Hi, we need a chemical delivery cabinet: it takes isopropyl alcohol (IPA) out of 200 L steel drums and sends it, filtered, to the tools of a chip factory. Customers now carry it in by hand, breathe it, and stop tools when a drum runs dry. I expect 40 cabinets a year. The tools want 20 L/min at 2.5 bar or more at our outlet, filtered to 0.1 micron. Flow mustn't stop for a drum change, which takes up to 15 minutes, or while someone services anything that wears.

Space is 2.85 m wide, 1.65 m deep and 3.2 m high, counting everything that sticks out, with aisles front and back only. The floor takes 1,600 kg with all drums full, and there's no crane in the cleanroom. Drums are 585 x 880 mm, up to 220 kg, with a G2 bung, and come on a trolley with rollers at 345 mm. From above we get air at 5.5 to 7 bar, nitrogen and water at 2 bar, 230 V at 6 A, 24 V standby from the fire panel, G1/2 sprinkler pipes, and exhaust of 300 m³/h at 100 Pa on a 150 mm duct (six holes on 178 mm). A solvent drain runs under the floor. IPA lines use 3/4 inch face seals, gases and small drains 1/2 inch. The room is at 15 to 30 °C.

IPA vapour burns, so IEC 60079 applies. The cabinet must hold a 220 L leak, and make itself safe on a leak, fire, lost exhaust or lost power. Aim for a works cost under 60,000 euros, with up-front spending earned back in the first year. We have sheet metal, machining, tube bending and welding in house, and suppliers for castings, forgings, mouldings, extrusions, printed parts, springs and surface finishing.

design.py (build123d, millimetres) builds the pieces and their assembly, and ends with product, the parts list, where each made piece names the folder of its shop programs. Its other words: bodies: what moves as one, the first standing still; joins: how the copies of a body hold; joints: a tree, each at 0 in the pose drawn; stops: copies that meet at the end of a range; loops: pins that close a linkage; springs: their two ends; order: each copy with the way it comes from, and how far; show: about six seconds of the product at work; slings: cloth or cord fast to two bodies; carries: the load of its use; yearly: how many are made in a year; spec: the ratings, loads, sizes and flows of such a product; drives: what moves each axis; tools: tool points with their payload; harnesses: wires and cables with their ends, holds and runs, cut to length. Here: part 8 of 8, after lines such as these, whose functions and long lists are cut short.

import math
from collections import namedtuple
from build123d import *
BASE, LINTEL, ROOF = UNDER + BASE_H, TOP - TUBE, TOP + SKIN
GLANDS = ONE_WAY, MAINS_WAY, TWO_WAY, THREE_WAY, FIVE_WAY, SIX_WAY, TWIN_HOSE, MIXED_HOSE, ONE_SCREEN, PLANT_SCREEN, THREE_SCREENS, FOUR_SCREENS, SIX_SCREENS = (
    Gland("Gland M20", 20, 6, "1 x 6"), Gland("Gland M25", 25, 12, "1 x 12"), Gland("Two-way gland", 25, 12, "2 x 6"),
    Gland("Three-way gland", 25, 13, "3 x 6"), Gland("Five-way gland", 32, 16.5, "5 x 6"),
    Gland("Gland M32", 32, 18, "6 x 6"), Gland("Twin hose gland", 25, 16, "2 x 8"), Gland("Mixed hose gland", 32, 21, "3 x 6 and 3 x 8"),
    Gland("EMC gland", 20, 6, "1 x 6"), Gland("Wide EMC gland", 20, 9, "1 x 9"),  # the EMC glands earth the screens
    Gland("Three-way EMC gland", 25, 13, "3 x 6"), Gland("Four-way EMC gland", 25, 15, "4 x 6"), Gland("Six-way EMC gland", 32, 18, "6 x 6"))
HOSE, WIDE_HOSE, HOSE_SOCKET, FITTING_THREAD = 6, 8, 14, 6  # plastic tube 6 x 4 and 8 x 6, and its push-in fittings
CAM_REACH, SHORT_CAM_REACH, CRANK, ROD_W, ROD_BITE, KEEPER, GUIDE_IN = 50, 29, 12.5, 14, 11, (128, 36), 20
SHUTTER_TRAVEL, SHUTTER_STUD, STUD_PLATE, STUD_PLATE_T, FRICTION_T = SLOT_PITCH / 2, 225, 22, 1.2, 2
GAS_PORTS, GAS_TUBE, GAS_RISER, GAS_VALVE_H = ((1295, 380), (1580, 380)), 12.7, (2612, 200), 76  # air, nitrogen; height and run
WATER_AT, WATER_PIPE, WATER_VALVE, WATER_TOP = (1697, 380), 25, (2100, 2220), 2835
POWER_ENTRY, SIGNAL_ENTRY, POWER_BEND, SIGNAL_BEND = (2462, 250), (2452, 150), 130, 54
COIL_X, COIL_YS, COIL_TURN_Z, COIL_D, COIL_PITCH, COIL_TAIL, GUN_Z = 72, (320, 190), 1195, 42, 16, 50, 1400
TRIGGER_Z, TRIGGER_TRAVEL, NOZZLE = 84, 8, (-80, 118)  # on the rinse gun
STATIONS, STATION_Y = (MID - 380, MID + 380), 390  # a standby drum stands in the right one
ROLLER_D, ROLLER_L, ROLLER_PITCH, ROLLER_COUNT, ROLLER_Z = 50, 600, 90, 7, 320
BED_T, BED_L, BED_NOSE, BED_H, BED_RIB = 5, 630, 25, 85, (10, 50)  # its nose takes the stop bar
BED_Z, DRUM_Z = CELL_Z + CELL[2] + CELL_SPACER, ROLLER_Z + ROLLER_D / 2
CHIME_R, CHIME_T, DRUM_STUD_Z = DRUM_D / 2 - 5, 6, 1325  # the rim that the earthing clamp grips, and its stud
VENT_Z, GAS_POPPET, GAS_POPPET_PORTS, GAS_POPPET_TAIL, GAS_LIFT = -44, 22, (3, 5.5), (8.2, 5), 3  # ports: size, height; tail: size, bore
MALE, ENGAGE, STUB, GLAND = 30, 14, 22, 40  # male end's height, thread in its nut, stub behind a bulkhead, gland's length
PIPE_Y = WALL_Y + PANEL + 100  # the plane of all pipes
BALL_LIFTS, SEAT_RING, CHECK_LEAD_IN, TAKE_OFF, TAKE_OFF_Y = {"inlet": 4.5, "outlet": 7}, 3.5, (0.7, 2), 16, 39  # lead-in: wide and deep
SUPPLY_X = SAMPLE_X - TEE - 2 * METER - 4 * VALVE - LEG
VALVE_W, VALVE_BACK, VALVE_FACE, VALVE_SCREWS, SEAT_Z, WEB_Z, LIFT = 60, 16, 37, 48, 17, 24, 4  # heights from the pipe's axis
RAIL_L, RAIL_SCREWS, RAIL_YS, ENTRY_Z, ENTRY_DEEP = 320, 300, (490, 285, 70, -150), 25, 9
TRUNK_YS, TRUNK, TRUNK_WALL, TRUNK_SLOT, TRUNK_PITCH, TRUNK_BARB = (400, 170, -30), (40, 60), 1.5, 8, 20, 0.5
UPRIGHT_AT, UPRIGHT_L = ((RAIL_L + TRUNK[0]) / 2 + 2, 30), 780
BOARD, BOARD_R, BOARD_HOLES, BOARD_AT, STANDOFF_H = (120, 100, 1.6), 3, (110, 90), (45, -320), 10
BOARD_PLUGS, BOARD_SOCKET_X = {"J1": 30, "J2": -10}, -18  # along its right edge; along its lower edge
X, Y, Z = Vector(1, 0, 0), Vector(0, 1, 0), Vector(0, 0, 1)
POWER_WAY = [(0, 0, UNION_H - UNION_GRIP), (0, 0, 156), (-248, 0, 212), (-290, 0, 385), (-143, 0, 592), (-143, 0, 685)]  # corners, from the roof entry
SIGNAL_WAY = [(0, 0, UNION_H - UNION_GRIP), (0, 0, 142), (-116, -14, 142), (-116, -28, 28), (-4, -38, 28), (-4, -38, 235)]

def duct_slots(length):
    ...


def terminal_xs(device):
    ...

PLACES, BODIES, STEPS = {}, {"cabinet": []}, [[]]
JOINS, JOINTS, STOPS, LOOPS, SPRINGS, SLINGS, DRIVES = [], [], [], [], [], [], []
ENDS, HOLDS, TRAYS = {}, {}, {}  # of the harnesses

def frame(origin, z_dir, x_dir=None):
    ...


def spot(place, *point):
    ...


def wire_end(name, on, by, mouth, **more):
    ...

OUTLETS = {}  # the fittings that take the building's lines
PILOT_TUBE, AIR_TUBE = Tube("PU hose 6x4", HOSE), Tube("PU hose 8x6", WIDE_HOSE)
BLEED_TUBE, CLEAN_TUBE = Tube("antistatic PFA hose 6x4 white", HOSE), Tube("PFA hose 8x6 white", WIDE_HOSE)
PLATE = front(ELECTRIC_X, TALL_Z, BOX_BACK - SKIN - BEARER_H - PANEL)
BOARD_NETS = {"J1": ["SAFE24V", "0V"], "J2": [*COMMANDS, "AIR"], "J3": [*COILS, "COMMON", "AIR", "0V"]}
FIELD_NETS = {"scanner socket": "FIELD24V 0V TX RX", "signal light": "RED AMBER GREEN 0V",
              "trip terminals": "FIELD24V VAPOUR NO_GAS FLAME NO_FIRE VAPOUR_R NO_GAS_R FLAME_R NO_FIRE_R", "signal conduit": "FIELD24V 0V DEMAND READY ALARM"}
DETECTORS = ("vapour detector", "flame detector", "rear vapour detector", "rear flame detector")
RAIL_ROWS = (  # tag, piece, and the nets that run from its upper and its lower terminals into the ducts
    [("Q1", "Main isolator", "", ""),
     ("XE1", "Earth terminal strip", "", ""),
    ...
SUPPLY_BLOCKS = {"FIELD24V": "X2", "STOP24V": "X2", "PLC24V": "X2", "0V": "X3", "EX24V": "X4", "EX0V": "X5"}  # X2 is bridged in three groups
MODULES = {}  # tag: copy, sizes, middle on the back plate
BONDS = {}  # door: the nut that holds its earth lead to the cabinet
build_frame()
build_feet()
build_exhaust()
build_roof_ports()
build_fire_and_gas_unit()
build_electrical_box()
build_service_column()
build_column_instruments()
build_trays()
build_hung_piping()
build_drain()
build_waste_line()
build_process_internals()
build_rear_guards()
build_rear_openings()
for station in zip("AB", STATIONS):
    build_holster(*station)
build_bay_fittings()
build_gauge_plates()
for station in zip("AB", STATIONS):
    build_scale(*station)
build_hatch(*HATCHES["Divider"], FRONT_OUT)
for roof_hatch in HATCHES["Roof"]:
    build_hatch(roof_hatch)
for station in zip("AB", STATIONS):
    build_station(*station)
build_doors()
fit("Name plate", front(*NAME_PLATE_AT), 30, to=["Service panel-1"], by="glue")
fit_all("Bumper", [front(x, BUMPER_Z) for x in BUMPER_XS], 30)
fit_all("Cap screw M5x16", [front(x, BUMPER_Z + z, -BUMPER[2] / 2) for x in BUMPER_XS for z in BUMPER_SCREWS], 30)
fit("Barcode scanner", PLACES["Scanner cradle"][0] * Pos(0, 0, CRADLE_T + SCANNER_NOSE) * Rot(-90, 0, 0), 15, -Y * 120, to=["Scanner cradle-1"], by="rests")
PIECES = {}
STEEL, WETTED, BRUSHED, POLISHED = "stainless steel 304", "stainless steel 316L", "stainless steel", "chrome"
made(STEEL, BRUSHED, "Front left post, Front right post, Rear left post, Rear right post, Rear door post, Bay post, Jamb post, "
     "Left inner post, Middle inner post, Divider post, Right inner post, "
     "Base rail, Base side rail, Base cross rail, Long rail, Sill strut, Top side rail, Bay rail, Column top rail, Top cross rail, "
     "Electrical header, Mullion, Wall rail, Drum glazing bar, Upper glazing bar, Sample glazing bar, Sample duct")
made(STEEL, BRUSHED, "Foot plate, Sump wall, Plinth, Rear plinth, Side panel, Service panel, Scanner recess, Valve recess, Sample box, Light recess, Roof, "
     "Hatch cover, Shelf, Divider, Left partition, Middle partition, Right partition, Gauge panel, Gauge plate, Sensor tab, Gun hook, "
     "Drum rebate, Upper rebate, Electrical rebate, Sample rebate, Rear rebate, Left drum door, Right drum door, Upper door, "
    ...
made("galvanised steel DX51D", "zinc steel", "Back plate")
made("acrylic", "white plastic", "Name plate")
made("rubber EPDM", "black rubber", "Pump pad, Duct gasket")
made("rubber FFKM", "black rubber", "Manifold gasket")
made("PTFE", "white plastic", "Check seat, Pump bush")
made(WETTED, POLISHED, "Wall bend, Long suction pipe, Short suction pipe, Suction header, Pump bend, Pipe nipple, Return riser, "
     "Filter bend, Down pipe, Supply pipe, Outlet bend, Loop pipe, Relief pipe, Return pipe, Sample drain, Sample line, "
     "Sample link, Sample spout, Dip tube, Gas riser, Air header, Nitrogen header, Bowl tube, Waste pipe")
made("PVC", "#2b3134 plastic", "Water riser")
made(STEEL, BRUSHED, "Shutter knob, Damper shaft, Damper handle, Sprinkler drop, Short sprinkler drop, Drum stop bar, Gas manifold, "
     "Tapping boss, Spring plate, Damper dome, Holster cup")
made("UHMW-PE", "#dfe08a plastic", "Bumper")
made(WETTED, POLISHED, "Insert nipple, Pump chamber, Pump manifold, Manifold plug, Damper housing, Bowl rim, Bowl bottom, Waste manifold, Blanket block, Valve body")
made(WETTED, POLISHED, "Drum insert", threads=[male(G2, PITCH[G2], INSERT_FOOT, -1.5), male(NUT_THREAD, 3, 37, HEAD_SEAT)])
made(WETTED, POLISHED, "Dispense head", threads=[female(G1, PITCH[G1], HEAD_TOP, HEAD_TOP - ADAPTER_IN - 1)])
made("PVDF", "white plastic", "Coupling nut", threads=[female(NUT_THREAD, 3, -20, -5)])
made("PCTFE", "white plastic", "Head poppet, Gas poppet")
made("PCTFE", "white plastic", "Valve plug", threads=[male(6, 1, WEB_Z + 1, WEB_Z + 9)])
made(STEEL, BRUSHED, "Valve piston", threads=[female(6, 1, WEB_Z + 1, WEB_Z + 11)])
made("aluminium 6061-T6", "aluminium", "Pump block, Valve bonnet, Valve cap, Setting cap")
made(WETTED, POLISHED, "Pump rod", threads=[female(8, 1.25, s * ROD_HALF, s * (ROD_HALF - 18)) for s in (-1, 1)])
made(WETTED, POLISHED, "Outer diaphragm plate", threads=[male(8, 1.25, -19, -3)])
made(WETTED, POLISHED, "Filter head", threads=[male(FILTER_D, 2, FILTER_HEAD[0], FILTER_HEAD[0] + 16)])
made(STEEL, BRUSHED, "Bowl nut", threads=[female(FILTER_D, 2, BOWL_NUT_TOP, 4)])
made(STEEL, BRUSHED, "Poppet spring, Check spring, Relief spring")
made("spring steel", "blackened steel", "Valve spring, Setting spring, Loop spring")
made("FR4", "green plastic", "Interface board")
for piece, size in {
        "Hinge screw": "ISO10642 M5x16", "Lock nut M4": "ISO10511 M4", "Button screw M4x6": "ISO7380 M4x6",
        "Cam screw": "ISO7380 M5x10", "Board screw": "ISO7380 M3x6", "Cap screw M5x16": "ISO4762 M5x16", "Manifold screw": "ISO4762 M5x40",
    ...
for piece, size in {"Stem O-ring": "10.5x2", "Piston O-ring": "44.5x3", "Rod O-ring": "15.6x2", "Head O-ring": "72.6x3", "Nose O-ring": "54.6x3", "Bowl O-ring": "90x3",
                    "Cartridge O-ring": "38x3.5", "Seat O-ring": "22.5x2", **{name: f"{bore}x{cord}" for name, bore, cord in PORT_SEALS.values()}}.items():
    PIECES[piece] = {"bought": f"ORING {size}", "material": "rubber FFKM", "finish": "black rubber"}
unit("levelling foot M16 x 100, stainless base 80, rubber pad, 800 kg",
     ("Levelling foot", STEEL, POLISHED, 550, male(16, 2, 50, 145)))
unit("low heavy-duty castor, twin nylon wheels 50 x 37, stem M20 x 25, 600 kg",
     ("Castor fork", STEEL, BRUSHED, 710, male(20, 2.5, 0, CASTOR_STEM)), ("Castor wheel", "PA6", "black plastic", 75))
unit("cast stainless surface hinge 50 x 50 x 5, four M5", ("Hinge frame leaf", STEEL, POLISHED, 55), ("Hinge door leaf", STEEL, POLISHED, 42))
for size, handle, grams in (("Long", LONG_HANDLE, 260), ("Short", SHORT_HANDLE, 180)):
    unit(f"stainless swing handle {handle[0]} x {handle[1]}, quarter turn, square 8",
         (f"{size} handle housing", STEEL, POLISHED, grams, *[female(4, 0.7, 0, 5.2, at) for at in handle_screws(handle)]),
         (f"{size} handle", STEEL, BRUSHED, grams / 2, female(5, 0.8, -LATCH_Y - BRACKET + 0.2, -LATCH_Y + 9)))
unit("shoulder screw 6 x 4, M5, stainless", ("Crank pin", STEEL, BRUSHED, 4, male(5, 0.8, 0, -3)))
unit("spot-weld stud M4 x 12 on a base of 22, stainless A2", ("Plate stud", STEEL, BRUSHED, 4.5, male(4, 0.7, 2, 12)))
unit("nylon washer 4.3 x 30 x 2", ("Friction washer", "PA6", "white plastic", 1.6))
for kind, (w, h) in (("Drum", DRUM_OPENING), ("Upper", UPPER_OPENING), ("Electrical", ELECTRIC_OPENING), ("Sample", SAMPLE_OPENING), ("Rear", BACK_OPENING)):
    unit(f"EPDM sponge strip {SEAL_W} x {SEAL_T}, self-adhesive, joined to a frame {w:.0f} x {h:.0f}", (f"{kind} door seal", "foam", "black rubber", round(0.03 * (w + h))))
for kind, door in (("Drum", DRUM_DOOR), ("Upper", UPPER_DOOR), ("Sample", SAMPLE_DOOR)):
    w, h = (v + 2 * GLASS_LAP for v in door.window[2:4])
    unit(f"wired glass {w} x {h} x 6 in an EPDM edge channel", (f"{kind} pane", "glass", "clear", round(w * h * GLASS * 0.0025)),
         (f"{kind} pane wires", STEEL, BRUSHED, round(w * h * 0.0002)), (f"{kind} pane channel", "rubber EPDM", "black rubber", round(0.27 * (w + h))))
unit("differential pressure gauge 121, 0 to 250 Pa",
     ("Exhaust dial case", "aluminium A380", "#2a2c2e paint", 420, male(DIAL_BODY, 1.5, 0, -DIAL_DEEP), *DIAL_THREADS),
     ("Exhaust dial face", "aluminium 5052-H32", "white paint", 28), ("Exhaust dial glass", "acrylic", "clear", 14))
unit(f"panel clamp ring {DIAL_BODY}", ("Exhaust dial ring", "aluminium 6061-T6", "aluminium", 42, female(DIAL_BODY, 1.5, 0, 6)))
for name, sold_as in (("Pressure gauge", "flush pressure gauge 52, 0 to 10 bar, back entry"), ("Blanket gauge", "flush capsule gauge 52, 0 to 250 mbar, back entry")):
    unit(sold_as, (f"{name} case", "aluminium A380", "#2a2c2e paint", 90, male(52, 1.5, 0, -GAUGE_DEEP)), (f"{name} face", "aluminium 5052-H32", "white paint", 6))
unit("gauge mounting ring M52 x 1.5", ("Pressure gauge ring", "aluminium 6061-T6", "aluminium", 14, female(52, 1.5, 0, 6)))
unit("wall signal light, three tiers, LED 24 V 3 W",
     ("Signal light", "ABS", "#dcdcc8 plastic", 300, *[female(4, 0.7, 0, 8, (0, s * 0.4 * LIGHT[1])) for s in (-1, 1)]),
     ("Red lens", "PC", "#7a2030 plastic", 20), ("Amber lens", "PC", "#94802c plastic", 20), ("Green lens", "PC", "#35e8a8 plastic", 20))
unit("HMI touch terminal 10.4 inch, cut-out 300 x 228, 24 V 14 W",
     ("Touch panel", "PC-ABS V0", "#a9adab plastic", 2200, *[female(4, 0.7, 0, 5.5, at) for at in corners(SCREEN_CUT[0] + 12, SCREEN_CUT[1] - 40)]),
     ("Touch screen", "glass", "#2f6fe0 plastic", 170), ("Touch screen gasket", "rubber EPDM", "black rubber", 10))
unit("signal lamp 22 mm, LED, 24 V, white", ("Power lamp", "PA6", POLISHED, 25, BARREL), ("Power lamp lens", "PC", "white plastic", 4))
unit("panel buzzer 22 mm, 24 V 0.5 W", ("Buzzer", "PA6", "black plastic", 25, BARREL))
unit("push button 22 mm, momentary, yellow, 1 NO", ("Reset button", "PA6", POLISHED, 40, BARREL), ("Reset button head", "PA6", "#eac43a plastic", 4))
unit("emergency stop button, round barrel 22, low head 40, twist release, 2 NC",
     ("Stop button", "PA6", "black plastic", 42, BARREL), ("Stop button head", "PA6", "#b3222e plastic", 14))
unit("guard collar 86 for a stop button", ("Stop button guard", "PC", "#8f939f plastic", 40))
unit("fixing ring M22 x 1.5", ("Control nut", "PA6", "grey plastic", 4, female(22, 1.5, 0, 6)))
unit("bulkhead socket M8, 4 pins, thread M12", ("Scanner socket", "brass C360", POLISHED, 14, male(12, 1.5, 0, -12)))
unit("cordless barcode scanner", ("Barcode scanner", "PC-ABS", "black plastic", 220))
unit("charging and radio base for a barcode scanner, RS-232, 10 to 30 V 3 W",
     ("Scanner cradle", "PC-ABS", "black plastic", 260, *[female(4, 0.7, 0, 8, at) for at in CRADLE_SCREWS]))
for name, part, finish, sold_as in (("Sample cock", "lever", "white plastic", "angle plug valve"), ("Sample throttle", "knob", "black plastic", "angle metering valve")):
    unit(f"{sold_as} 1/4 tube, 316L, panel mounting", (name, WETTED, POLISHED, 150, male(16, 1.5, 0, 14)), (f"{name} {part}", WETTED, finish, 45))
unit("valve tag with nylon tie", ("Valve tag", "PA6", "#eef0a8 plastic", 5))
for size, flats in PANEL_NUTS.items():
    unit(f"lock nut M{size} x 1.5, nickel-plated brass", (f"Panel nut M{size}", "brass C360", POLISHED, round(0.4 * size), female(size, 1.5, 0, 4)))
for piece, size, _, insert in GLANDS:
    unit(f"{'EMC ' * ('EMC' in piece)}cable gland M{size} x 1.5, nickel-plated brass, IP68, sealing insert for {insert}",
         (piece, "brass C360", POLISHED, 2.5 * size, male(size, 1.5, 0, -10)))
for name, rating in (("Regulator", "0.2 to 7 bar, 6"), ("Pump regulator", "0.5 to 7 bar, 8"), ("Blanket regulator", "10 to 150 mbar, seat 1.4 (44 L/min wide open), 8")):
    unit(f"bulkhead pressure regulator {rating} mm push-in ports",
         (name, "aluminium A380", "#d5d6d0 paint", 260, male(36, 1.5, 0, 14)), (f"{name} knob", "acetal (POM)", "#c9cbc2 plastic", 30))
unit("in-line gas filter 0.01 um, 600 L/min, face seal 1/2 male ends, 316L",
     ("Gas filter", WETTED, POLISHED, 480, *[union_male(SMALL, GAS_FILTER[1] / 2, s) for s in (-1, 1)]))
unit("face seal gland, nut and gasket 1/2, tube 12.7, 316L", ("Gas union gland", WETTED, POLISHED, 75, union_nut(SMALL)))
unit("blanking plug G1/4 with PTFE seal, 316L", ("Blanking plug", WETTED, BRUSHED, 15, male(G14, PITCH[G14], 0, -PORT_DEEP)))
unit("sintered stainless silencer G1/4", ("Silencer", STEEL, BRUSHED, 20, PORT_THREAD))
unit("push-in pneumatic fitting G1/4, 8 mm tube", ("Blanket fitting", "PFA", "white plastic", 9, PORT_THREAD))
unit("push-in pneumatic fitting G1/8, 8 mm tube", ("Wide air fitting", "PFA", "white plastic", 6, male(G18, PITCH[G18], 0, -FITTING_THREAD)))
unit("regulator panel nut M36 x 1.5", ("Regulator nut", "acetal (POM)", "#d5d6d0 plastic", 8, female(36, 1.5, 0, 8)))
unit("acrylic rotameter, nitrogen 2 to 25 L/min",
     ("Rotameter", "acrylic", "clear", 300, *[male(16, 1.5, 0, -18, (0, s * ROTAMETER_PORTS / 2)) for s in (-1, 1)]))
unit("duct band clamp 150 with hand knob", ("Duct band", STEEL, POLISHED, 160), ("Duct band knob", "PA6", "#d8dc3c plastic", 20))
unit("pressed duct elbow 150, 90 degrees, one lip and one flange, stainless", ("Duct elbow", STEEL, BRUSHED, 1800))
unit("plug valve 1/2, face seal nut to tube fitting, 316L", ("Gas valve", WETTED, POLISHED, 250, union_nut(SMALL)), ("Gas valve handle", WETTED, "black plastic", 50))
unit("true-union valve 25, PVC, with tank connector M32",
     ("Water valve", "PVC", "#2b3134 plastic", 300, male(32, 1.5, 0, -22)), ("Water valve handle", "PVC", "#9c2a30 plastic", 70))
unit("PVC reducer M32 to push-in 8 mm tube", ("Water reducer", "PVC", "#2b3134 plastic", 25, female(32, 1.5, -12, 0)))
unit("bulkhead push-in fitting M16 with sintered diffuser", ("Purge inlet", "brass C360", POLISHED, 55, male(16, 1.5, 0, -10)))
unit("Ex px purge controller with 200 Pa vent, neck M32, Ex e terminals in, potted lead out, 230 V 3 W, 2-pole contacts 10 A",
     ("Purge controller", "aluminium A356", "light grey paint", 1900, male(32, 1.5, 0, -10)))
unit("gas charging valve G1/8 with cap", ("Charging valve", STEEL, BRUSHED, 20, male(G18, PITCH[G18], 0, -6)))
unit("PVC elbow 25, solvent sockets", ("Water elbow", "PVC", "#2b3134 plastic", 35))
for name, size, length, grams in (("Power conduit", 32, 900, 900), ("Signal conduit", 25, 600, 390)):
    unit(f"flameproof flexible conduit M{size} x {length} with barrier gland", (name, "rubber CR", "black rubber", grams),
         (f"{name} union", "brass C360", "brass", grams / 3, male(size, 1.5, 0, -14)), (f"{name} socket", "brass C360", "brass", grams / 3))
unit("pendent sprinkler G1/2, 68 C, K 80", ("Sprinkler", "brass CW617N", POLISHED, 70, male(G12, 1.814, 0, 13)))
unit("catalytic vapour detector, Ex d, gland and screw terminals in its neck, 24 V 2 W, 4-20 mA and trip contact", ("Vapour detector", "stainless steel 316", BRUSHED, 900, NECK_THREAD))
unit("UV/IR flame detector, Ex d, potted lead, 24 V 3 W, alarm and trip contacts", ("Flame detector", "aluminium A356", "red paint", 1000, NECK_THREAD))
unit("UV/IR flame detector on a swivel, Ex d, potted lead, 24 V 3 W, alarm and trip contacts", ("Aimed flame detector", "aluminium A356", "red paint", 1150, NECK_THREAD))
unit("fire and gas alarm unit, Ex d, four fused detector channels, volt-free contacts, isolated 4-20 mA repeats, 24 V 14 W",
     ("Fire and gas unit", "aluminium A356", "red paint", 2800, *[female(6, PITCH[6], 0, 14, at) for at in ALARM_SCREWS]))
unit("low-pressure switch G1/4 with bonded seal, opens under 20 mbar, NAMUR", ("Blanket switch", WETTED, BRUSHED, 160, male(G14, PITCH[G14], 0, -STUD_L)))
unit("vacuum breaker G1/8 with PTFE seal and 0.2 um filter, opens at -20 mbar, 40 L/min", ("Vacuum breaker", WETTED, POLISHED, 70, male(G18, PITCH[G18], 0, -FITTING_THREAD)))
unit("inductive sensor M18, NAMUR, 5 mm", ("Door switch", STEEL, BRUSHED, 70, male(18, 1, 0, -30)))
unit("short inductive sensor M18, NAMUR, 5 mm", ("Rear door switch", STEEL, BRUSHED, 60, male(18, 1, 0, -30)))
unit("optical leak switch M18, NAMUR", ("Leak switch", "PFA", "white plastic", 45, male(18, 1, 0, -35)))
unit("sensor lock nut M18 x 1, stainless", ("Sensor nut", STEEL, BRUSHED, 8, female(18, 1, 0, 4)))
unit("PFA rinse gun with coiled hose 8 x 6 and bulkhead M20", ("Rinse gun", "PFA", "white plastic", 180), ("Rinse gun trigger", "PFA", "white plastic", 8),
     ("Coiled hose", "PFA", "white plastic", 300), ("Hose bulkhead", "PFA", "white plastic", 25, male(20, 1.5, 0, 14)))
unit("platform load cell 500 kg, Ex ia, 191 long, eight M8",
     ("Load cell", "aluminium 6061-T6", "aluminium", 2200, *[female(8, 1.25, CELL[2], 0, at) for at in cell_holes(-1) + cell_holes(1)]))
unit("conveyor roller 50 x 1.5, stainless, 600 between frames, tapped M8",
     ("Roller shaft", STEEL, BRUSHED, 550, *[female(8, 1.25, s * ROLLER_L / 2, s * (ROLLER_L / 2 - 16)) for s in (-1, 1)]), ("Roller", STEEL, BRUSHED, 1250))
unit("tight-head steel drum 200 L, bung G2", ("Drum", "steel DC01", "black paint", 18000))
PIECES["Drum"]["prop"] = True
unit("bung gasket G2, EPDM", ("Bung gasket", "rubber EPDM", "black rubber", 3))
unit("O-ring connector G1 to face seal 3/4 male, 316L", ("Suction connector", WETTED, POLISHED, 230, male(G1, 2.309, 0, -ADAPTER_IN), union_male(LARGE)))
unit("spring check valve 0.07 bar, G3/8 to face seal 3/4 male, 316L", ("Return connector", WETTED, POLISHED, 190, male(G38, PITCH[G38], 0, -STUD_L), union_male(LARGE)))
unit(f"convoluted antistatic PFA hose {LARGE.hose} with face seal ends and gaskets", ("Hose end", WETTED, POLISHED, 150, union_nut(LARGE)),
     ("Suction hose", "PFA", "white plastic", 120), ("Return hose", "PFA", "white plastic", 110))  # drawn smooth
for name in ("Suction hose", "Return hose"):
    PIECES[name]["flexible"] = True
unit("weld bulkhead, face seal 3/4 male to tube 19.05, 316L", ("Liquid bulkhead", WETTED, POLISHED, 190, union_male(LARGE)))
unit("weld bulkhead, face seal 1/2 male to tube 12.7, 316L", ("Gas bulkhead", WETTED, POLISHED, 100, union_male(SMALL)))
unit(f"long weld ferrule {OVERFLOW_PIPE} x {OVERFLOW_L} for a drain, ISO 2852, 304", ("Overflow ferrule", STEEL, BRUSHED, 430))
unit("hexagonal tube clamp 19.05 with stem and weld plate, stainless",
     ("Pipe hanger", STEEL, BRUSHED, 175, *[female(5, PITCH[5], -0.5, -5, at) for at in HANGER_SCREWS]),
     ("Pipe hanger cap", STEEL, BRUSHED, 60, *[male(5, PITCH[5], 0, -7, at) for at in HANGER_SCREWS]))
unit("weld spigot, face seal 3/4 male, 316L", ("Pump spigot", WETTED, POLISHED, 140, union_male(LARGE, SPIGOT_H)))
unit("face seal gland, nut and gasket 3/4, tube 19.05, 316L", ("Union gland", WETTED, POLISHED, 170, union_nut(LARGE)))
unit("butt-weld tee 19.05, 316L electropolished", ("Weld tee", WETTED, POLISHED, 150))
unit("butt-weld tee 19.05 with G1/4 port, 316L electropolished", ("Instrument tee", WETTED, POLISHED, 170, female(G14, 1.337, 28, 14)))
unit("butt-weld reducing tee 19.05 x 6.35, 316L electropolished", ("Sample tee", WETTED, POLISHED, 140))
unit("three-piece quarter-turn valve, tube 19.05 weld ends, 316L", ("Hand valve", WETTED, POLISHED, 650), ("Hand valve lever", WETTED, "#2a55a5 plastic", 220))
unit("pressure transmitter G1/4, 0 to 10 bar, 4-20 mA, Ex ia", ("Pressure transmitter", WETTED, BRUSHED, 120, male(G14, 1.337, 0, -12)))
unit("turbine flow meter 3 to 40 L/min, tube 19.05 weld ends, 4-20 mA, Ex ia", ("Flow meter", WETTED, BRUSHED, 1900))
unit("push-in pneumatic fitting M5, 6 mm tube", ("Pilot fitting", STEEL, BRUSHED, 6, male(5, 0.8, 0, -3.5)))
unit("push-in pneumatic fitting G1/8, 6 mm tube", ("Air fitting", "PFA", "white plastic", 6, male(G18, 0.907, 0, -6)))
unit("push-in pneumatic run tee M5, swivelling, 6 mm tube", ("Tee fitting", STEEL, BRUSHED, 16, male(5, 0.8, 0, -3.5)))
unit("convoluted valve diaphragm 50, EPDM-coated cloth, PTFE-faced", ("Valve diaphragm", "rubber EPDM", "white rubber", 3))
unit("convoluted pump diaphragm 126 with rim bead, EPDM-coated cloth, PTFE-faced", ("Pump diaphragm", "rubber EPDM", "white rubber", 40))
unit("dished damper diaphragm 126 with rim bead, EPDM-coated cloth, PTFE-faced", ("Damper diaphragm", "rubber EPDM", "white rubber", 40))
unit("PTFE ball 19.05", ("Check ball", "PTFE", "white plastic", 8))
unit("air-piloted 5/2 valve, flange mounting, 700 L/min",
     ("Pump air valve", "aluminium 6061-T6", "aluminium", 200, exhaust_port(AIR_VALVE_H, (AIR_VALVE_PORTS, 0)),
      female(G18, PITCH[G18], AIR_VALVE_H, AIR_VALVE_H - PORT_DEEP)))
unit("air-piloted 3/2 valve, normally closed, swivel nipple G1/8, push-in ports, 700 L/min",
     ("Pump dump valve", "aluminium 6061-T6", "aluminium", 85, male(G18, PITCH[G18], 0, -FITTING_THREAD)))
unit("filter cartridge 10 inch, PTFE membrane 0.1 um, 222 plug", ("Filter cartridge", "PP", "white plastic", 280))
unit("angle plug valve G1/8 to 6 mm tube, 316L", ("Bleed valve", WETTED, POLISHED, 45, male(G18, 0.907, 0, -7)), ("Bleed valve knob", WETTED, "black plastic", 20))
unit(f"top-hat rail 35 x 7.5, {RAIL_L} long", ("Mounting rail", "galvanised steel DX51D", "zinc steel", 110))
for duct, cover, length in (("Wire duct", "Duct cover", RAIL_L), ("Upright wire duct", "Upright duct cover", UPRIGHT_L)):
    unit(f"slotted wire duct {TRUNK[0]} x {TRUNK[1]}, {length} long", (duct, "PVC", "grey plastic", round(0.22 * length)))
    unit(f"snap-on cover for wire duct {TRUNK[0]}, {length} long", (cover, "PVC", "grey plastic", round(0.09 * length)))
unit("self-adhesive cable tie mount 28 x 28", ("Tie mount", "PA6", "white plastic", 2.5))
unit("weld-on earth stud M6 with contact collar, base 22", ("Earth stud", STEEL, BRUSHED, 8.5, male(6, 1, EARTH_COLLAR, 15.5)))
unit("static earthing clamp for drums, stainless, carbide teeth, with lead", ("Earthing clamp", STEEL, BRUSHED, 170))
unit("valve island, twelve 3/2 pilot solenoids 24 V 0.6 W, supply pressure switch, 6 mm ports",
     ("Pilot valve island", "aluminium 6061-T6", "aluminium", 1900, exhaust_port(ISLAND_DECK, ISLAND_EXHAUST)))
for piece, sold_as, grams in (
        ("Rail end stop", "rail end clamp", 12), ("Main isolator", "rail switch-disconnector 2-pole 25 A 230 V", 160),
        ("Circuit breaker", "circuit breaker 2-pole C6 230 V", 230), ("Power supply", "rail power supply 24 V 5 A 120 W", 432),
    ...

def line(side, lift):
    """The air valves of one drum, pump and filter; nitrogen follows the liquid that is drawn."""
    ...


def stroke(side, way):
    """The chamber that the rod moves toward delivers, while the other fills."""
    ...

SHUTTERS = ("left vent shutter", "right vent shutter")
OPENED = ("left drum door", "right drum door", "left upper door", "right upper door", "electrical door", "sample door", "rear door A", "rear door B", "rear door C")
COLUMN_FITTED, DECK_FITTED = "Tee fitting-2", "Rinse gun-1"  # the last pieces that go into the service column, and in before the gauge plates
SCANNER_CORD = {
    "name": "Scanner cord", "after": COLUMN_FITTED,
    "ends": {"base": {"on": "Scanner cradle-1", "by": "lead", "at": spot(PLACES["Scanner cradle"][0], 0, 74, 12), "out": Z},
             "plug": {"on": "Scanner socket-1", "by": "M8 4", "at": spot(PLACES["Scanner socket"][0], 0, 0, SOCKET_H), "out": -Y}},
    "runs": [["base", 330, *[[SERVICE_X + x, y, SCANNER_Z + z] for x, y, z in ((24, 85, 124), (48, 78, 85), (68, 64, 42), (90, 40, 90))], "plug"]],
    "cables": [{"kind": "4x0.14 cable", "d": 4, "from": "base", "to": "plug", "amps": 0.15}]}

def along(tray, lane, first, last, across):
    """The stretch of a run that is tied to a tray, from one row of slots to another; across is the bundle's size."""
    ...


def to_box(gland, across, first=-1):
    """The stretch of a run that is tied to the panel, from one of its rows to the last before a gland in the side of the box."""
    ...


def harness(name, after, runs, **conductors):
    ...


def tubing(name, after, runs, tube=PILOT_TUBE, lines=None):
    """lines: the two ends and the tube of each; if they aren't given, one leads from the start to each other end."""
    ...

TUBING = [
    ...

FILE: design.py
    tubing("Vents and drains of the filters", "Bleed valve-5", [
        ["filter B vent", 265, [2320, 825, 1755], *along("waste", 1, 4, 0, 6), *along("waste", 1, 0, -2, 12)[1:], *along("waste", 1, -2, -3, 13)[1:]],
        {"via": along("waste", 1, -3, -6, 15), "cover": "ties"},
        ["header bleed", 620, [2100, 905, 1150], [2310, 850, 1130], "waste b-2"],
        ["filter B drain", 270, "waste b0"],
        ["filter A vent", 295, [2300, 830, 1070], "waste b-3"],
        ["filter A drain", 205, "waste b-6"],
        *[["waste b-6", length, f"waste {k}"] for k, length in enumerate((190, 180, 178, 185, 200), 1)]],
        lines=[(port, f"waste {k}", BLEED_TUBE) for k, port in enumerate(("filter B vent", "filter B drain", "header bleed", "filter A vent", "filter A drain"), 1)]),
    tubing("Dial to exhaust switch", COLUMN_FITTED, [
        ["dial low branch", 675, [1850, 110, 1760], [2250, 115, 1745], "entry 6", 225, "exhaust switch low"],
        ["dial high branch", 615, [1900, 90, 1770], [2250, 100, 1750], "entry 6"], ["entry 6", 225, "exhaust switch high"]],
        lines=[(f"dial {side} branch", f"exhaust switch {side}", PILOT_TUBE) for side in ("low", "high")]),
    tubing("Room pressure to dial", COLUMN_FITTED, [["room port", 325, "dial high"]]),
    tubing("Reference of purge switch", COLUMN_FITTED, [["purge switch", 195, "purge reference"]]),
    tubing("Air, purge and water", DECK_FITTED, [
        {"via": [*along("deck", 1, 5, 6, 21), 150, "divider 1", 380, [1715, 560, 1680], *along("column", -1, 4, 0, 18)], "cover": "ties"},
        ["pump B air out", 560, [1455, 260, 1850], [1430, 380, 1900], [1390, 490, 1790], "deck b6"],
        ["pump A air out", 590, [1285, 255, 1840], [1230, 370, 1890], [1260, 490, 1790], "deck b5"],
        ["pilot air out", 600, [1120, 255, 1840], [1110, 380, 1900], [1160, 500, 1790], *along("deck", 1, 4, 5, 16)],
        ["duct tapping", 350, [730, 380, 1780], [745, 480, 1740], *along("deck", 1, 0, 4, 15)],
        ["rotameter out", 570, [160, 330, 1910], [230, 500, 1750], *along("deck", 1, -5, 0, 14)],
        ["rinse hose", 400, [85, 370, 1760], [170, 510, 1725], *along("deck", 1, -6, -5, 8)],
        ["divider 1", 370, [1700, 490, 1810], "water inlet"],
        ["divider 1", 565, [1740, 480, 1770], "dial low"],
        ["column a0", 265, "wall 3", 295, [1712, 880, 862], "pump B supply"],
        ["wall 3", 440, [1680, 880, 865], [1530, 949, 850], "pump A supply"],
        {"via": [*along("column", -1, 0, -4, 12), 445, [1740, 595, 560], [1920, 545, 535], *to_box(3, 12, 1)], "cover": "ties"},
        ["panel 3 at 350", 275, [1962, 175, 535], "box 3", 400, [2230, 90, 550], "island 3"],
        ["panel 3 at 350", 330, [1945, 170, 560], "purge inlet"]],
        lines=[("water inlet", "rinse hose", CLEAN_TUBE), ("rotameter out", "purge inlet", PILOT_TUBE), ("duct tapping", "dial low", PILOT_TUBE),
               ("pilot air out", "island 3", PILOT_TUBE), *[(f"pump {side} air out", f"pump {side} supply", AIR_TUBE) for side in "AB"]])]

UPPER, LOWER, BOX_FITTED = 1, -1, "Tie mount-4"  # the last piece that goes into the box before its wires
Terminal = namedtuple("Terminal", "tag way side duct")
LOOSE_NETS = {**{ref: " ".join(BOARD_NETS[ref]) for ref in BOARD_PLUGS}, "screen supply": "PLC24V 0V", "power lamp": "PLC24V 0V",
              "buzzer": "BUZZER 0V", "reset button": "REARM RESET", "stop button": "S11 S12 S21 S22"}  # off the rails
CORE_COLOURS = ("brown", "blue", "black", "white", "grey", "pink", "red", "violet", "green", "yellow", "orange")
LOADS = {"G1": 3.2, "F2": 1.6, "X5": 0.6, "A1": 0.5, "A2": 0.3, "K1": 0.5, "K2": 0.25, "J1": 0.4, "screen supply": 0.6}  # amps at 24 V; the others take 0.15 at most


def terminals(tag, side, *ways):
    """An end at some of a module's upper or lower terminals, which count from the left."""
    module, device, (x, y) = MODULES[tag]
    pins = {str(k): spot(PLATE, x + terminal_xs(device)[k - 1], y + side * device.h / 2, ENTRY_Z) for k in ways}
    name = f"{tag} {'upper' if side == UPPER else 'lower'} {ways[0]}"
    wire_end(name, module, "ferrule", frame(sum(pins.values(), Vector()) / len(ways), Z * side, X), pins=pins)
    return name


def control_wires():
    """(net, terminal, terminal): a signal joins the two terminals that name it, and each supply comes from the nearer side of its block."""
    nets = {}
    for row, modules in enumerate(RAIL_ROWS):
        for tag, _, upper, lower in modules:
            for side, duct, names in ((UPPER, row - 1, upper), (LOWER, row, lower)):
                for way, net in enumerate(names.split(), 1):
                    nets.setdefault(net, []).append(Terminal(tag, way, side, duct))
    for end, names in LOOSE_NETS.items():
        for way, net in enumerate(names.split(), 1):
            nets.setdefault(net, []).append(Terminal(end, way, 0, len(TRUNK_YS)))
    del nets["-"]
    wires = []
    for net, block_tag in SUPPLY_BLOCKS.items():
        free = [t for t in nets[net] if t.tag == block_tag]
        for user in [t for t in nets.pop(net) if t.tag != block_tag]:
            source = min(free, key=lambda terminal: terminal.duct != user.duct)
            free.remove(source)
            wires.append((net, source, user))
    return wires + [(net, *pair) for net, pair in nets.items()]


def on_plate(x, y):
    return spot(PLATE, x, y, ENTRY_Z)


def dressed(start, *way):
    return {"via": [start, 0, *way], "dressed": True}


def ducted(duct, way, branches):
    """The runs of one duct. branches: for each breakout in turn, its name, its place and the runs that lead to it.
    A lone run at either end goes on to the next breakout."""
    branches, runs = [[name, at, list(feeds)] for name, at, feeds in branches], []
    for end, neighbour in ((0, 1), (-1, -2)):
        _, at, feeds = branches[end]
        if len(feeds) == 1:
            branches[neighbour][2].append([*feeds[0], at])
            del branches[end]
    for name, at, feeds in branches:
        HOLDS[name] = {"at": at, "along": way}
        runs += [dressed(*feed, name) for feed in feeds if feed]
    return [*runs, {"via": [step for name, *_ in branches for step in (0, name)][1:], "in": duct}]


def control_wiring(door_runs):
    """Each wire enters its duct by the nearest slot; the three cross ducts meet in the upright one, whose top leads to the door."""
    wires, groups, pins, runs, upright = control_wires(), {}, {}, [], []
    for terminal in sorted({t for _, *pair in wires for t in pair if t.side}):
        _, device, (x, _) = MODULES[terminal.tag]
        slot = min(duct_slots(RAIL_L), key=lambda at: abs(at - x - terminal_xs(device)[terminal.way - 1]))
        groups.setdefault((terminal.duct, slot, terminal.tag, terminal.side), []).append(terminal)
    onward, half = [], TRUNK[0] / 2  # onward stands for the run by which a bundle leaves its duct
    for k, y in enumerate(TRUNK_YS):
        slots = {}
        for (duct, slot, tag, side), group in sorted(groups.items()):
            if duct == k:
                end = terminals(tag, side, *[t.way for t in group])
                pins |= {t: f"{end}.{t.way}" for t in group}
                slots.setdefault(slot, []).append([end, on_plate(slot, y - side * (half + 2)), on_plate(slot, y - side * half / 2)])
        slots[max(slots)].append(onward)
        branches = [(f"duct {k + 1} at {x}", on_plate(x + TRUNK_PITCH / 2, y), feeds) for x, feeds in slots.items()]
        runs += ducted(f"Wire duct-{k + 1}", X, branches)
        upright.append((f"corner {k + 1}", on_plate(UPRIGHT_AT[0], y), [[branches[-1][0]]] + [onward] * (k == 0)))
    for ref, y in ((ref, BOARD_AT[1] + y) for ref, y in BOARD_PLUGS.items()):
        upright.append((f"to {ref}", on_plate(UPRIGHT_AT[0], y + half / 2), [[ref, on_plate(UPRIGHT_AT[0] - half / 2, y)]]))
    runs += ducted("Upright wire duct-1", Z, upright)
    listed = []
    for net, *pair in wires:
        user = pair[1].tag
        colour = "red" if net.endswith("24V") else "white" if net.endswith("0V") else "blue"
        amps = 0.05 if colour == "blue" else LOADS.get(user, 0.15)
        listed.append([net, *[pins.get(t, f"{t.tag}.{t.way}") for t in pair], f"{1 if user in ('G1', 'XE3') else 0.5} mm2 {colour} flex", amps])
    return harness("Control wiring", BOX_FITTED, runs + door_runs, wires=listed,
                   cables=[{"kind": "Cat6 patch cable", "d": 5, "from": "PLC network", "to": "screen network"}])


def cable(kind, d, source, target, nets, amps=0.02):
    """nets: one for each core, in the order of the pins."""
    pins = range(1, len(nets) + 1)
    cores = zip(nets, pins, ENDS[target].get("pins", pins), 2 * CORE_COLOURS)
    return {"kind": f"{len(nets)}x{kind}", "d": d, "from": source, "to": target, "cores": [[net, str(a), str(b), colour, amps] for net, a, b, colour in cores]}


def field_cable(source):
    """From a unit to its group of ways on the terminal strip."""
    nets, before = FIELD_NETS[source].split(), list(FIELD_NETS.values())[:list(FIELD_NETS).index(source)]
    first, mm2, size = len(" ".join(before).split()) + 1, 0.75 if source == "signal conduit" else 0.34, PLANT_SCREEN if len(nets) > 4 else ONE_SCREEN
    return cable(f"{mm2} screened cable", size.bore, source, terminals("X1", UPPER, *range(first, first + len(nets))), nets, 0.15)


def safe_cable(source, tag, *ways):
    """An intrinsically safe circuit, from its sensor to the lower terminals of its barrier."""
    poles = ("+", "-") if len(ways) == 2 else ("E+", "E-", "S+", "S-")
    return cable("0.34 screened cable blue", 6, source, terminals(tag, LOWER, *ways), [f"{source} {pole}" for pole in poles])


FIELD = {source: field_cable(source) for source in FIELD_NETS} | {source: safe_cable(source, *at) for source, *at in (
    ("box switch", "U1", 1, 2), ("rear switch A", "U1", 3, 4), ("rear switch B", "U2", 1, 2), ("rear switch C", "U2", 3, 4),
    ("left switch", "U3", 1, 2), ("right switch", "U3", 3, 4), ("supply pressure", "U4", 1, 2), ("flow meter", "U4", 3, 4),
    ("leak switch", "U5", 1, 2), ("pump pressure", "U6", 1, 2), ("load cell A", "U7", 1, 2, 3, 4), ("load cell B", "U8", 1, 2, 3, 4),
    ("blanket switch A", "U9", 1, 2), ("blanket switch B", "U9", 3, 4))}
FIELD |= {source: cable("0.34 screened cable", ONE_SCREEN.bore, source, f"{source} terminals", [f"{source} {core}" for core in ("24V", "0V", "signal", "trip")], 0.15)
          for source in DETECTORS}
FIELD["fire panel"] = cable("0.75 screened cable red", PLANT_SCREEN.bore, "fire panel", "fire panel terminals", ["STANDBY24V", "STANDBY0V", "FIRE", "GAS", "FAULT"], 0.6)


def cabling(name, after, runs):
    laid = harness(name, after, runs)
    return laid | {"cables": [FIELD[end] for end in laid["ends"] if end in FIELD]}


def through_conduit(name, entry, way, radius):
    """Down a conduit to its barrier gland."""
    path = FilletPolyline(ENDS[name]["at"], *[Vector(*entry, ROOF) + corner for corner in way[-2:0:-1]], (*entry, ROOF), radius=radius).wire()
    return [name, round(path.length), *[path @ (k / 24) for k in range(1, 24)], f"{name} seal"]


def mains_loop(x0, x1, y):
    """In by one slot of the second duct and out by another, 20 in front of the control wires."""
    wall = TRUNK_YS[1] + TRUNK[0] / 2 + 4
    return [on_plate(*at) - Y * 20 for at in ((x0, wall), (x0, y), (x1, y), (x1, wall))]


def earth_lead(name, after, run):
    return harness(name, after, [run], wires=[["PE", f"{run[0]}.1", f"{run[-1]}.1", "4 mm2 green-yellow flex"]])


def door_bond(door):
    """Hangs in a U beside the hinge."""
    fixed, moving = f"{door} bond", f"{door} earth"
    a, b = ENDS[fixed]["at"], ENDS[moving]["at"]
    sag = Vector((a.X + b.X) / 2, b.Y, b.Z - 175) + ENDS[moving]["row"] * 50
    return earth_lead(f"Earth of the {door}", BONDS[door], [fixed, 400, sag, moving])


ENDS["mains cores"] = {"by": "strip", "at": HOLDS["entry 1"]["at"] - Z * 50, "along": -Z}
MAINS = {"kind": "3x2.5 cable", "d": MAINS_WAY.bore, "cores": [["L", "1", "1", "brown", 1], ["N", "2", "2", "blue", 1], ["PE", "3", "3", "green-yellow", 0]]}
WIRING = [
    harness("Mains inlet", BOX_FITTED, [[*through_conduit("power conduit", POWER_ENTRY, POWER_WAY, POWER_BEND), 310, "purge mains in"]],
            cables=[MAINS | {"from": "power conduit", "to": "purge mains in"}]),
    harness("Purged mains", BOX_FITTED, [
        ["purge mains out", 320, [2270, 262, 1745], [2185, 235, 1765], "entry 1", 50, "mains cores"],
        {"via": ["mains cores", 100, terminals("Q1", UPPER, 1, 2)], "cover": "sleeve"},
        ["mains cores", 120, terminals("XE1", UPPER, 1)]],
        cables=[MAINS | {"from": "purge mains out", "to": "mains cores"}],
        wires=[["L", "mains cores.1", "Q1 upper 1.1", "2.5 mm2 brown", 1], ["N", "mains cores.2", "Q1 upper 1.2", "2.5 mm2 blue", 1],
               ["PE", "mains cores.3", "XE1 upper 1.1", "2.5 mm2 green-yellow"]]),
    harness("Isolator to breaker", BOX_FITTED, [
        dressed(terminals("Q1", LOWER, 1, 2), on_plate(-130, 422), on_plate(-130, 375), terminals("F1", UPPER, 1, 2)) | {"cover": "sleeve"}],
        wires=[["L1", "Q1 lower 1.1", "F1 upper 1.1", "1.5 mm2 brown", 1], ["N1", "Q1 lower 1.2", "F1 upper 1.2", "1.5 mm2 blue", 1]]),
    harness("Breaker to power supply", BOX_FITTED, [
        dressed(terminals("F1", LOWER, 1, 2), *mains_loop(-110, -90, 180), terminals("G1", LOWER, 1, 2)) | {"cover": "sleeve"}],
        wires=[["L2", "F1 lower 1.1", "G1 lower 1.2", "1.5 mm2 brown", 1], ["N2", "F1 lower 1.2", "G1 lower 1.1", "1.5 mm2 blue", 1]]),
    harness("Earth of the power supply", BOX_FITTED, [dressed(terminals("XE2", LOWER, 1), *mains_loop(-150, -70, 168), terminals("G1", LOWER, 3))],
            wires=[["PE", "XE2 lower 1.1", "G1 lower 3.3", "1.5 mm2 green-yellow"]]),
    earth_lead("Earth of the cabinet", BOX_FITTED, ["main earth", 280, [2075, 190, 1460], [2150, 165, 1428], terminals("XE1", LOWER, 2)]),
    *[door_bond(door) for door in BONDS],
    *[earth_lead(f"Earth of drum {side}", f"Earthing clamp-{k}", [f"earth {side}", 490, [x - CHIME_R, 650, 1255], f"clamp {side}"])
      for k, (side, x) in enumerate(zip("AB", STATIONS), 1)],
    control_wiring([
        ["PLC network", 450, [2300, 100, 1130], [2460, 120, 1270], "side 2"],
        {"via": ["corner 1", 240, [2465, 205, 1460], [2490, 150, 1450], "side 1", 181, "side 2", 181, "side 3", 480, [2465, 70, 820], "door 1", 71, "door 2"], "cover": "spiral"},
        ["door 2", 195, "screen network"],
        ["door 2", 255, [2410, 25, 1200], "screen supply"],
        ["door 2", 120, "reset button"],
        ["door 2", 125, "door 3", 86, "door 4", 85, "power lamp"],
        ["door 3", 85, "buzzer"],
        ["door 3", 85, "stop button"]]),
    harness("Solenoid cable", BOX_FITTED, [["J3", 320, [2330, 140, 540], [2385, 100, 495], "island socket"]],
            cables=[cable("0.25 cable", 7.5, "J3", "island socket", BOARD_NETS["J3"], 0.3)]),
    cabling("Plant signals", BOX_FITTED, [
        [*through_conduit("signal conduit", SIGNAL_ENTRY, SIGNAL_WAY, SIGNAL_BEND), 480, "entry 5", 170, "X1 upper 18"]]),
    cabling("Box door switch", BOX_FITTED, [["box switch", 265, [2100, 150, 750], [2122, 200, 712], "U1 lower 1"]]),
    cabling("Signal light cable", COLUMN_FITTED, [["signal light", 325, "entry 3", 165, "X1 upper 5"]]),
    cabling("Scanner cable", COLUMN_FITTED, [["scanner socket", 545, [1930, 180, 1560], [2080, 160, 1750], "entry 2", 170, "X1 upper 1"]]),
    cabling("Upper sensors", "Door switch-3", [
        ["vapour detector", 260, *along("bay", 1, -4, 4, 6), 235, "shelf 2", 290, [800, 635, 1755], [880, 570, 1745], "deck a1"],
        ["blanket switch A", 440, [270, 320, 1830], [360, 520, 1770], *along("deck", -1, -4, 0, 6), 101, "deck a1"],
        {"via": along("deck", -1, 1, 3, 15), "cover": "ties"},
        ["blanket switch B", 420, [1015, 350, 1810], [1070, 520, 1770], "deck a3"],
        ["flame detector", 260, [1050, 600, 1750], "deck a3"],
        ["left switch", 305, [780, 250, 1590], "shelf 1", 395, [850, 420, 1770], [900, 545, 1750], "deck a1"],
        ["right switch", 305, [890, 250, 1590], "shelf 1"],
        {"via": [*along("deck", -1, 3, 6, 18), 165, "divider 2", 285, [1700, 610, 1730], *along("column", 1, 5, 4, 15)[:-1], "column b4"], "cover": "ties"},
        ["divider 2", 260, *along("bridge", -1, 1, 1, 12), 440, [2100, 660, 1730], "vapour detector terminals"],
        ["bridge a1", 475, [2140, 650, 1725], "flame detector terminals"],
        ["supply pressure", 410, [1870, 1030, 1910], [1812, 930, 1890], "wall 4", 515, [1800, 675, 1820], [1720, 680, 1640], "column b4"],
        ["flow meter", 255, [1805, 890, 1905], "wall 4"],
        {"via": [*along("column", 1, 4, -2, 18), 230, "wall tie", 335, [1925, 680, 715], *to_box(4, 18), 180, "box 4"], "cover": "ties"},
        ["box 4", 225, "U3 lower 1"], ["box 4", 235, "U3 lower 3"], ["box 4", 240, "U4 lower 1"], ["box 4", 250, "U4 lower 3"],
        ["box 4", 345, "U9 lower 1"], ["box 4", 355, "U9 lower 3"]]),
    cabling("Rear vapour detector cable", "@rear switch C", [
        ["rear vapour detector", 145, "wall 6", 400, [2055, 665, 640], *along("riser", 1, -5, 1, 6), 430, "rear vapour detector terminals"]]),
    cabling("Rear flame detector cable", "@rear switch C", [
        ["rear flame detector", 420, [2460, 1030, 2010], "wall 8", 500, [2410, 690, 1900], [2350, 700, 1715], "rear flame detector terminals"]]),
    cabling("Fire and gas trips", BOX_FITTED, [["trip terminals", 700, [2247, 640, 1755], [2240, 400, 1800], [2237, 230, 1800], "entry 4", 170, "X1 upper 9"]]),
    cabling("Fire panel cable", BOX_FITTED, [["fire panel", 50, "alarm entry", 490, [2410, 620, 1800], [2360, 660, 1740], "fire panel terminals"]]),
    cabling("Rear door switches", "@rear switch C", [
        ["rear switch C", 330, [240, 1150, 2000], *along("roof", 1, -6, 2, 6)[:-1], *along("roof", 1, 2, 6, 12), 340, "roof tie"],
        ["rear switch B", 295, [1075, 1160, 1995], "roof b2"],
        ["rear switch A", 305, "roof tie"],
        {"via": ["roof tie", 226, "wall 7", 290, [1915, 665, 1945], *along("riser", -1, 4, -6, 13), 230, *to_box(6, 13), 180, "box 6"], "cover": "ties"},
        ["box 6", 160, "U1 lower 3"], ["box 6", 170, "U2 lower 1"], ["box 6", 180, "U2 lower 3"]]),
    cabling("Lower sensors", "@scale B", [
        ["load cell A", 345, [420, 610, 240], *along("sump", -1, -5, 0, 6)[:-1], *along("sump", -1, 0, 3, 12)[:-1], *along("sump", -1, 3, 6, 13),
         260, [1700, 650, 310], *along("column", 1, -6, -5, 13)],
        ["load cell B", 370, [1190, 600, 240], "sump a3"],
        ["leak switch", 865, [975, 1170, 310], [885, 780, 292], [885, 660, 288], [930, 630, 250], "sump a0"],
        ["pump pressure", 570, [1910, 1040, 950], [1885, 900, 740], "wall 5", 270, "panel 5 at 550"],
        {"via": ["column b-5", 420, [1750, 650, 635], [1910, 640, 600], *to_box(5, 15), 180, "box 5"], "cover": "ties"},
        ["box 5", 295, "U5 lower 1"], ["box 5", 310, "U6 lower 1"], ["box 5", 335, "U7 lower 1"], ["box 5", 355, "U8 lower 1"]])]


def flow(of, bar, source, target, bore, valve, opened, shut):
    return {"of": of, "bar": bar, "in": source, "out": target, "bore": bore, "open": {valve: opened}, "shut": {valve: shut}}


def delivery(side, dip_tube):
    balls = {f"pump {side} {hand} {port} ball": lift for hand in ("left", "right") for port, lift in BALL_LIFTS.items()}
    liquid = flow("IPA", 4, spot(dip_tube, 0, 0, 100), [SUPPLY_X, PIPE_Y, ROOF + MALE + 20], 3, "supply valve", LIFT, 0)
    return liquid | {"open": liquid["open"] | line(side, LIFT) | balls}


def inside(port):
    return ENDS[port]["at"] - ENDS[port]["out"] * HOSE_SOCKET / 2


FLOWS = [
    *[flow("nitrogen", 0.05, inside(f"block {side} in"), inside(f"block {side} out"), 1, f"blanket {side} check valve", GAS_LIFT, 0) for side in "AB"],
    flow("water", 2, [*WATER_AT, WATER_TOP - 50], inside("water inlet"), 5, "water inlet valve", 0, 90),
    flow("water", 2, [COIL_X, COIL_YS[1], GUN_Z + 5], spot(PLACES["Rinse gun"][0], 0, NOZZLE[0] + 5, NOZZLE[1]), 3, "rinse trigger", TRIGGER_TRAVEL, 0),
    flow("air", 7, [*GAS_PORTS[0], GAS_RISER[0] - 50], inside("pump A air feed"), 5, "air inlet valve", 0, 90),
    flow("nitrogen", 2, [*GAS_PORTS[1], GAS_RISER[0] - 50], inside("blanket A feed"), 5, "nitrogen inlet valve", 0, 90),
    *[delivery(side, dip_tube) for side, dip_tube in zip("AB", PLACES["Dip tube"])]]

# Air, 5.5 to 7 bar: roof valve, filter, manifold; a regulator, 8 mm tube and dump valve to each pump, a third regulator to the valve island.
# Nitrogen, 2 bar: roof valve, filter, manifold; a regulator and check valve to each drum (50 mbar), a third through the rotameter to purge the box.
# Under 20 mbar a drum's blanket switch shuts its valves; at -20 mbar the breaker on its head lets air in.
# Water, 2 bar: roof valve, 8 mm tube, rinse gun. Each sprinkler has its own port.
# IPA: a pump stalls at its air pressure. The relief valve guards the line after the filters, and has its own way to the solvent drain;
# the header's bleed and the filters' vents and drains leave by the waste line, sample flushes by their own, spills by the sump drain, fire water by the overflow.
# Mains, 230 V 6 A, from the building's lockable Ex isolator: power conduit, purge controller, isolator Q1, breaker F1, supply G1
# (24 V 5 A; 3.2 A are drawn). Nothing in the box is live until it is purged. 0 V is shared out by X3 and X5, and earthed at XE3.
# F2 limits four circuits to 2 A each: field units, stop circuit and controller by X2, barriers by X4.
# Standby, 24 V 0.6 A, battery-backed, from the building's fire panel: the fire and gas unit, which feeds two flame and two vapour detectors through a 0.25 A fuse each
# and reports fire, gas and fault to that panel by the same cable, whether or not the box is live. Its trips and repeats to the box are passive, and fed from there.
# Safety relay K2 is held by the stop button's two contacts and by six contacts that are shut while all is well: of the fire and gas unit's four channels,
# the exhaust switch B1 (duct against room) and the leak switch's barrier U5. The reset button arms it through the back contact of K1.
# K1 feeds the interface board and, by the solenoid cable, twelve pilots: nine for the air valves, two for the pumps, one spare and plugged.
# The pilot of each pump's inlet valve also works its dump valve, so a stop shuts off and vents the drive air.
# Upper sensors, lower sensors and rear door switches: six door switches and the leak switch by U1, U2, U3 and U5 to A1; pressure transmitters and
# flow meter by U4 and U6 to A3; load cells by U7 and U8 to A4; blanket switches by U9 to A2. Their screens are earthed in the glands of the box.
# Exhaust (B1), purge (B2) and air pressure switches and the scanner go to A1. A2 drives signal light, buzzer and the plant signals.
# The touch panel is on A1's network port. The welded cabinet, its six tall doors and both drums are earthed.
product = {
    "name": "Dual-drum IPA chemical delivery cabinet",
    "yearly": 40,
    "pieces": PIECES,
    "bodies": BODIES,
    "joins": JOINS,
    "joints": JOINTS,
    "stops": STOPS,
    "loops": LOOPS,
    "springs": SPRINGS,
    "slings": SLINGS,  # the diaphragms: coated cloth, clamped at rim and middle
    "drives": DRIVES,
    "tools": [{"on": f"Roller bed-{k}", "at": [x, STATION_Y, BED_Z + BED_T], "payload_kg": 250} for k, x in enumerate(STATIONS, 1)],
    "carries": [{"on": [BODIES[f"roller {side}{k + 1}"][0] for k in range(ROLLER_COUNT)], "newtons": 2450} for side in "AB"],
    "harnesses": [SCANNER_CORD, *TUBING, *WIRING],
    "order": STEPS[0],
    "show": [
        {"move": {f"{door} handle": 90 for door in OPENED} | dict.fromkeys(SHUTTERS, SHUTTER_TRAVEL), "seconds": 0.4},
        {"move": {door: 80 if door == "sample door" else 100 for door in OPENED}, "seconds": 1.2},
        {"move": {**line("A", LIFT), "supply valve": LIFT, "back-pressure valve": LIFT / 2}, "seconds": 0.25},
        *[stroke("A", way) for way in (1, -1, 1, -1, 0)],
        {"move": {**line("A", 0), **line("B", LIFT)}, "seconds": 0.25},
        *[stroke("B", way) for way in (1, -1, 1, -1, 0)],
        {"move": {**line("B", 0), "supply valve": 0, "back-pressure valve": 0}, "seconds": 0.25},
        {"move": {door: 0 for door in OPENED}, "seconds": 1.2},
        {"move": {f"{door} handle": 0 for door in OPENED} | dict.fromkeys(SHUTTERS, 0), "seconds": 0.4}],
    "spec": {
        "grams": 986000,
        "volts": 230, "watts": 150, "bar": 7, "range_c": [15, 30], "meets": ["IPA"],
        "wetted": [f"{name}-1" for name, piece in PIECES.items() if piece["material"] in (WETTED, "PTFE", "PCTFE")],
        "flows": FLOWS,
        "loads": [{"in": f"{vessel}-1", "bar": 7} for vessel in ("Pump chamber", "Damper housing", "Damper dome", "Bowl tube", "Valve bonnet")],
        "work": [{"drive": f"{hand} drum door handle", "by": "hand", "out": f"{hand} drum door upper rod", "travel": 2 * CRANK} for hand in ("left", "right")],
        "mates": [*[[OUTLETS[name], "face seal 1/2 male"] for name in ("air", "nitrogen", "waste", "sample")],
                  *[[OUTLETS[name], "face seal 3/4 male"] for name in ("supply", "relief", "drain")], ["Sprinkler drop-1", "G1/2"], ["Short sprinkler drop-1", "G1/2"],
                  ["Drum insert-1", "G2"], ["Drum insert-2", "G2"], ["Duct elbow-1", "PCD 178"]],
    },
}
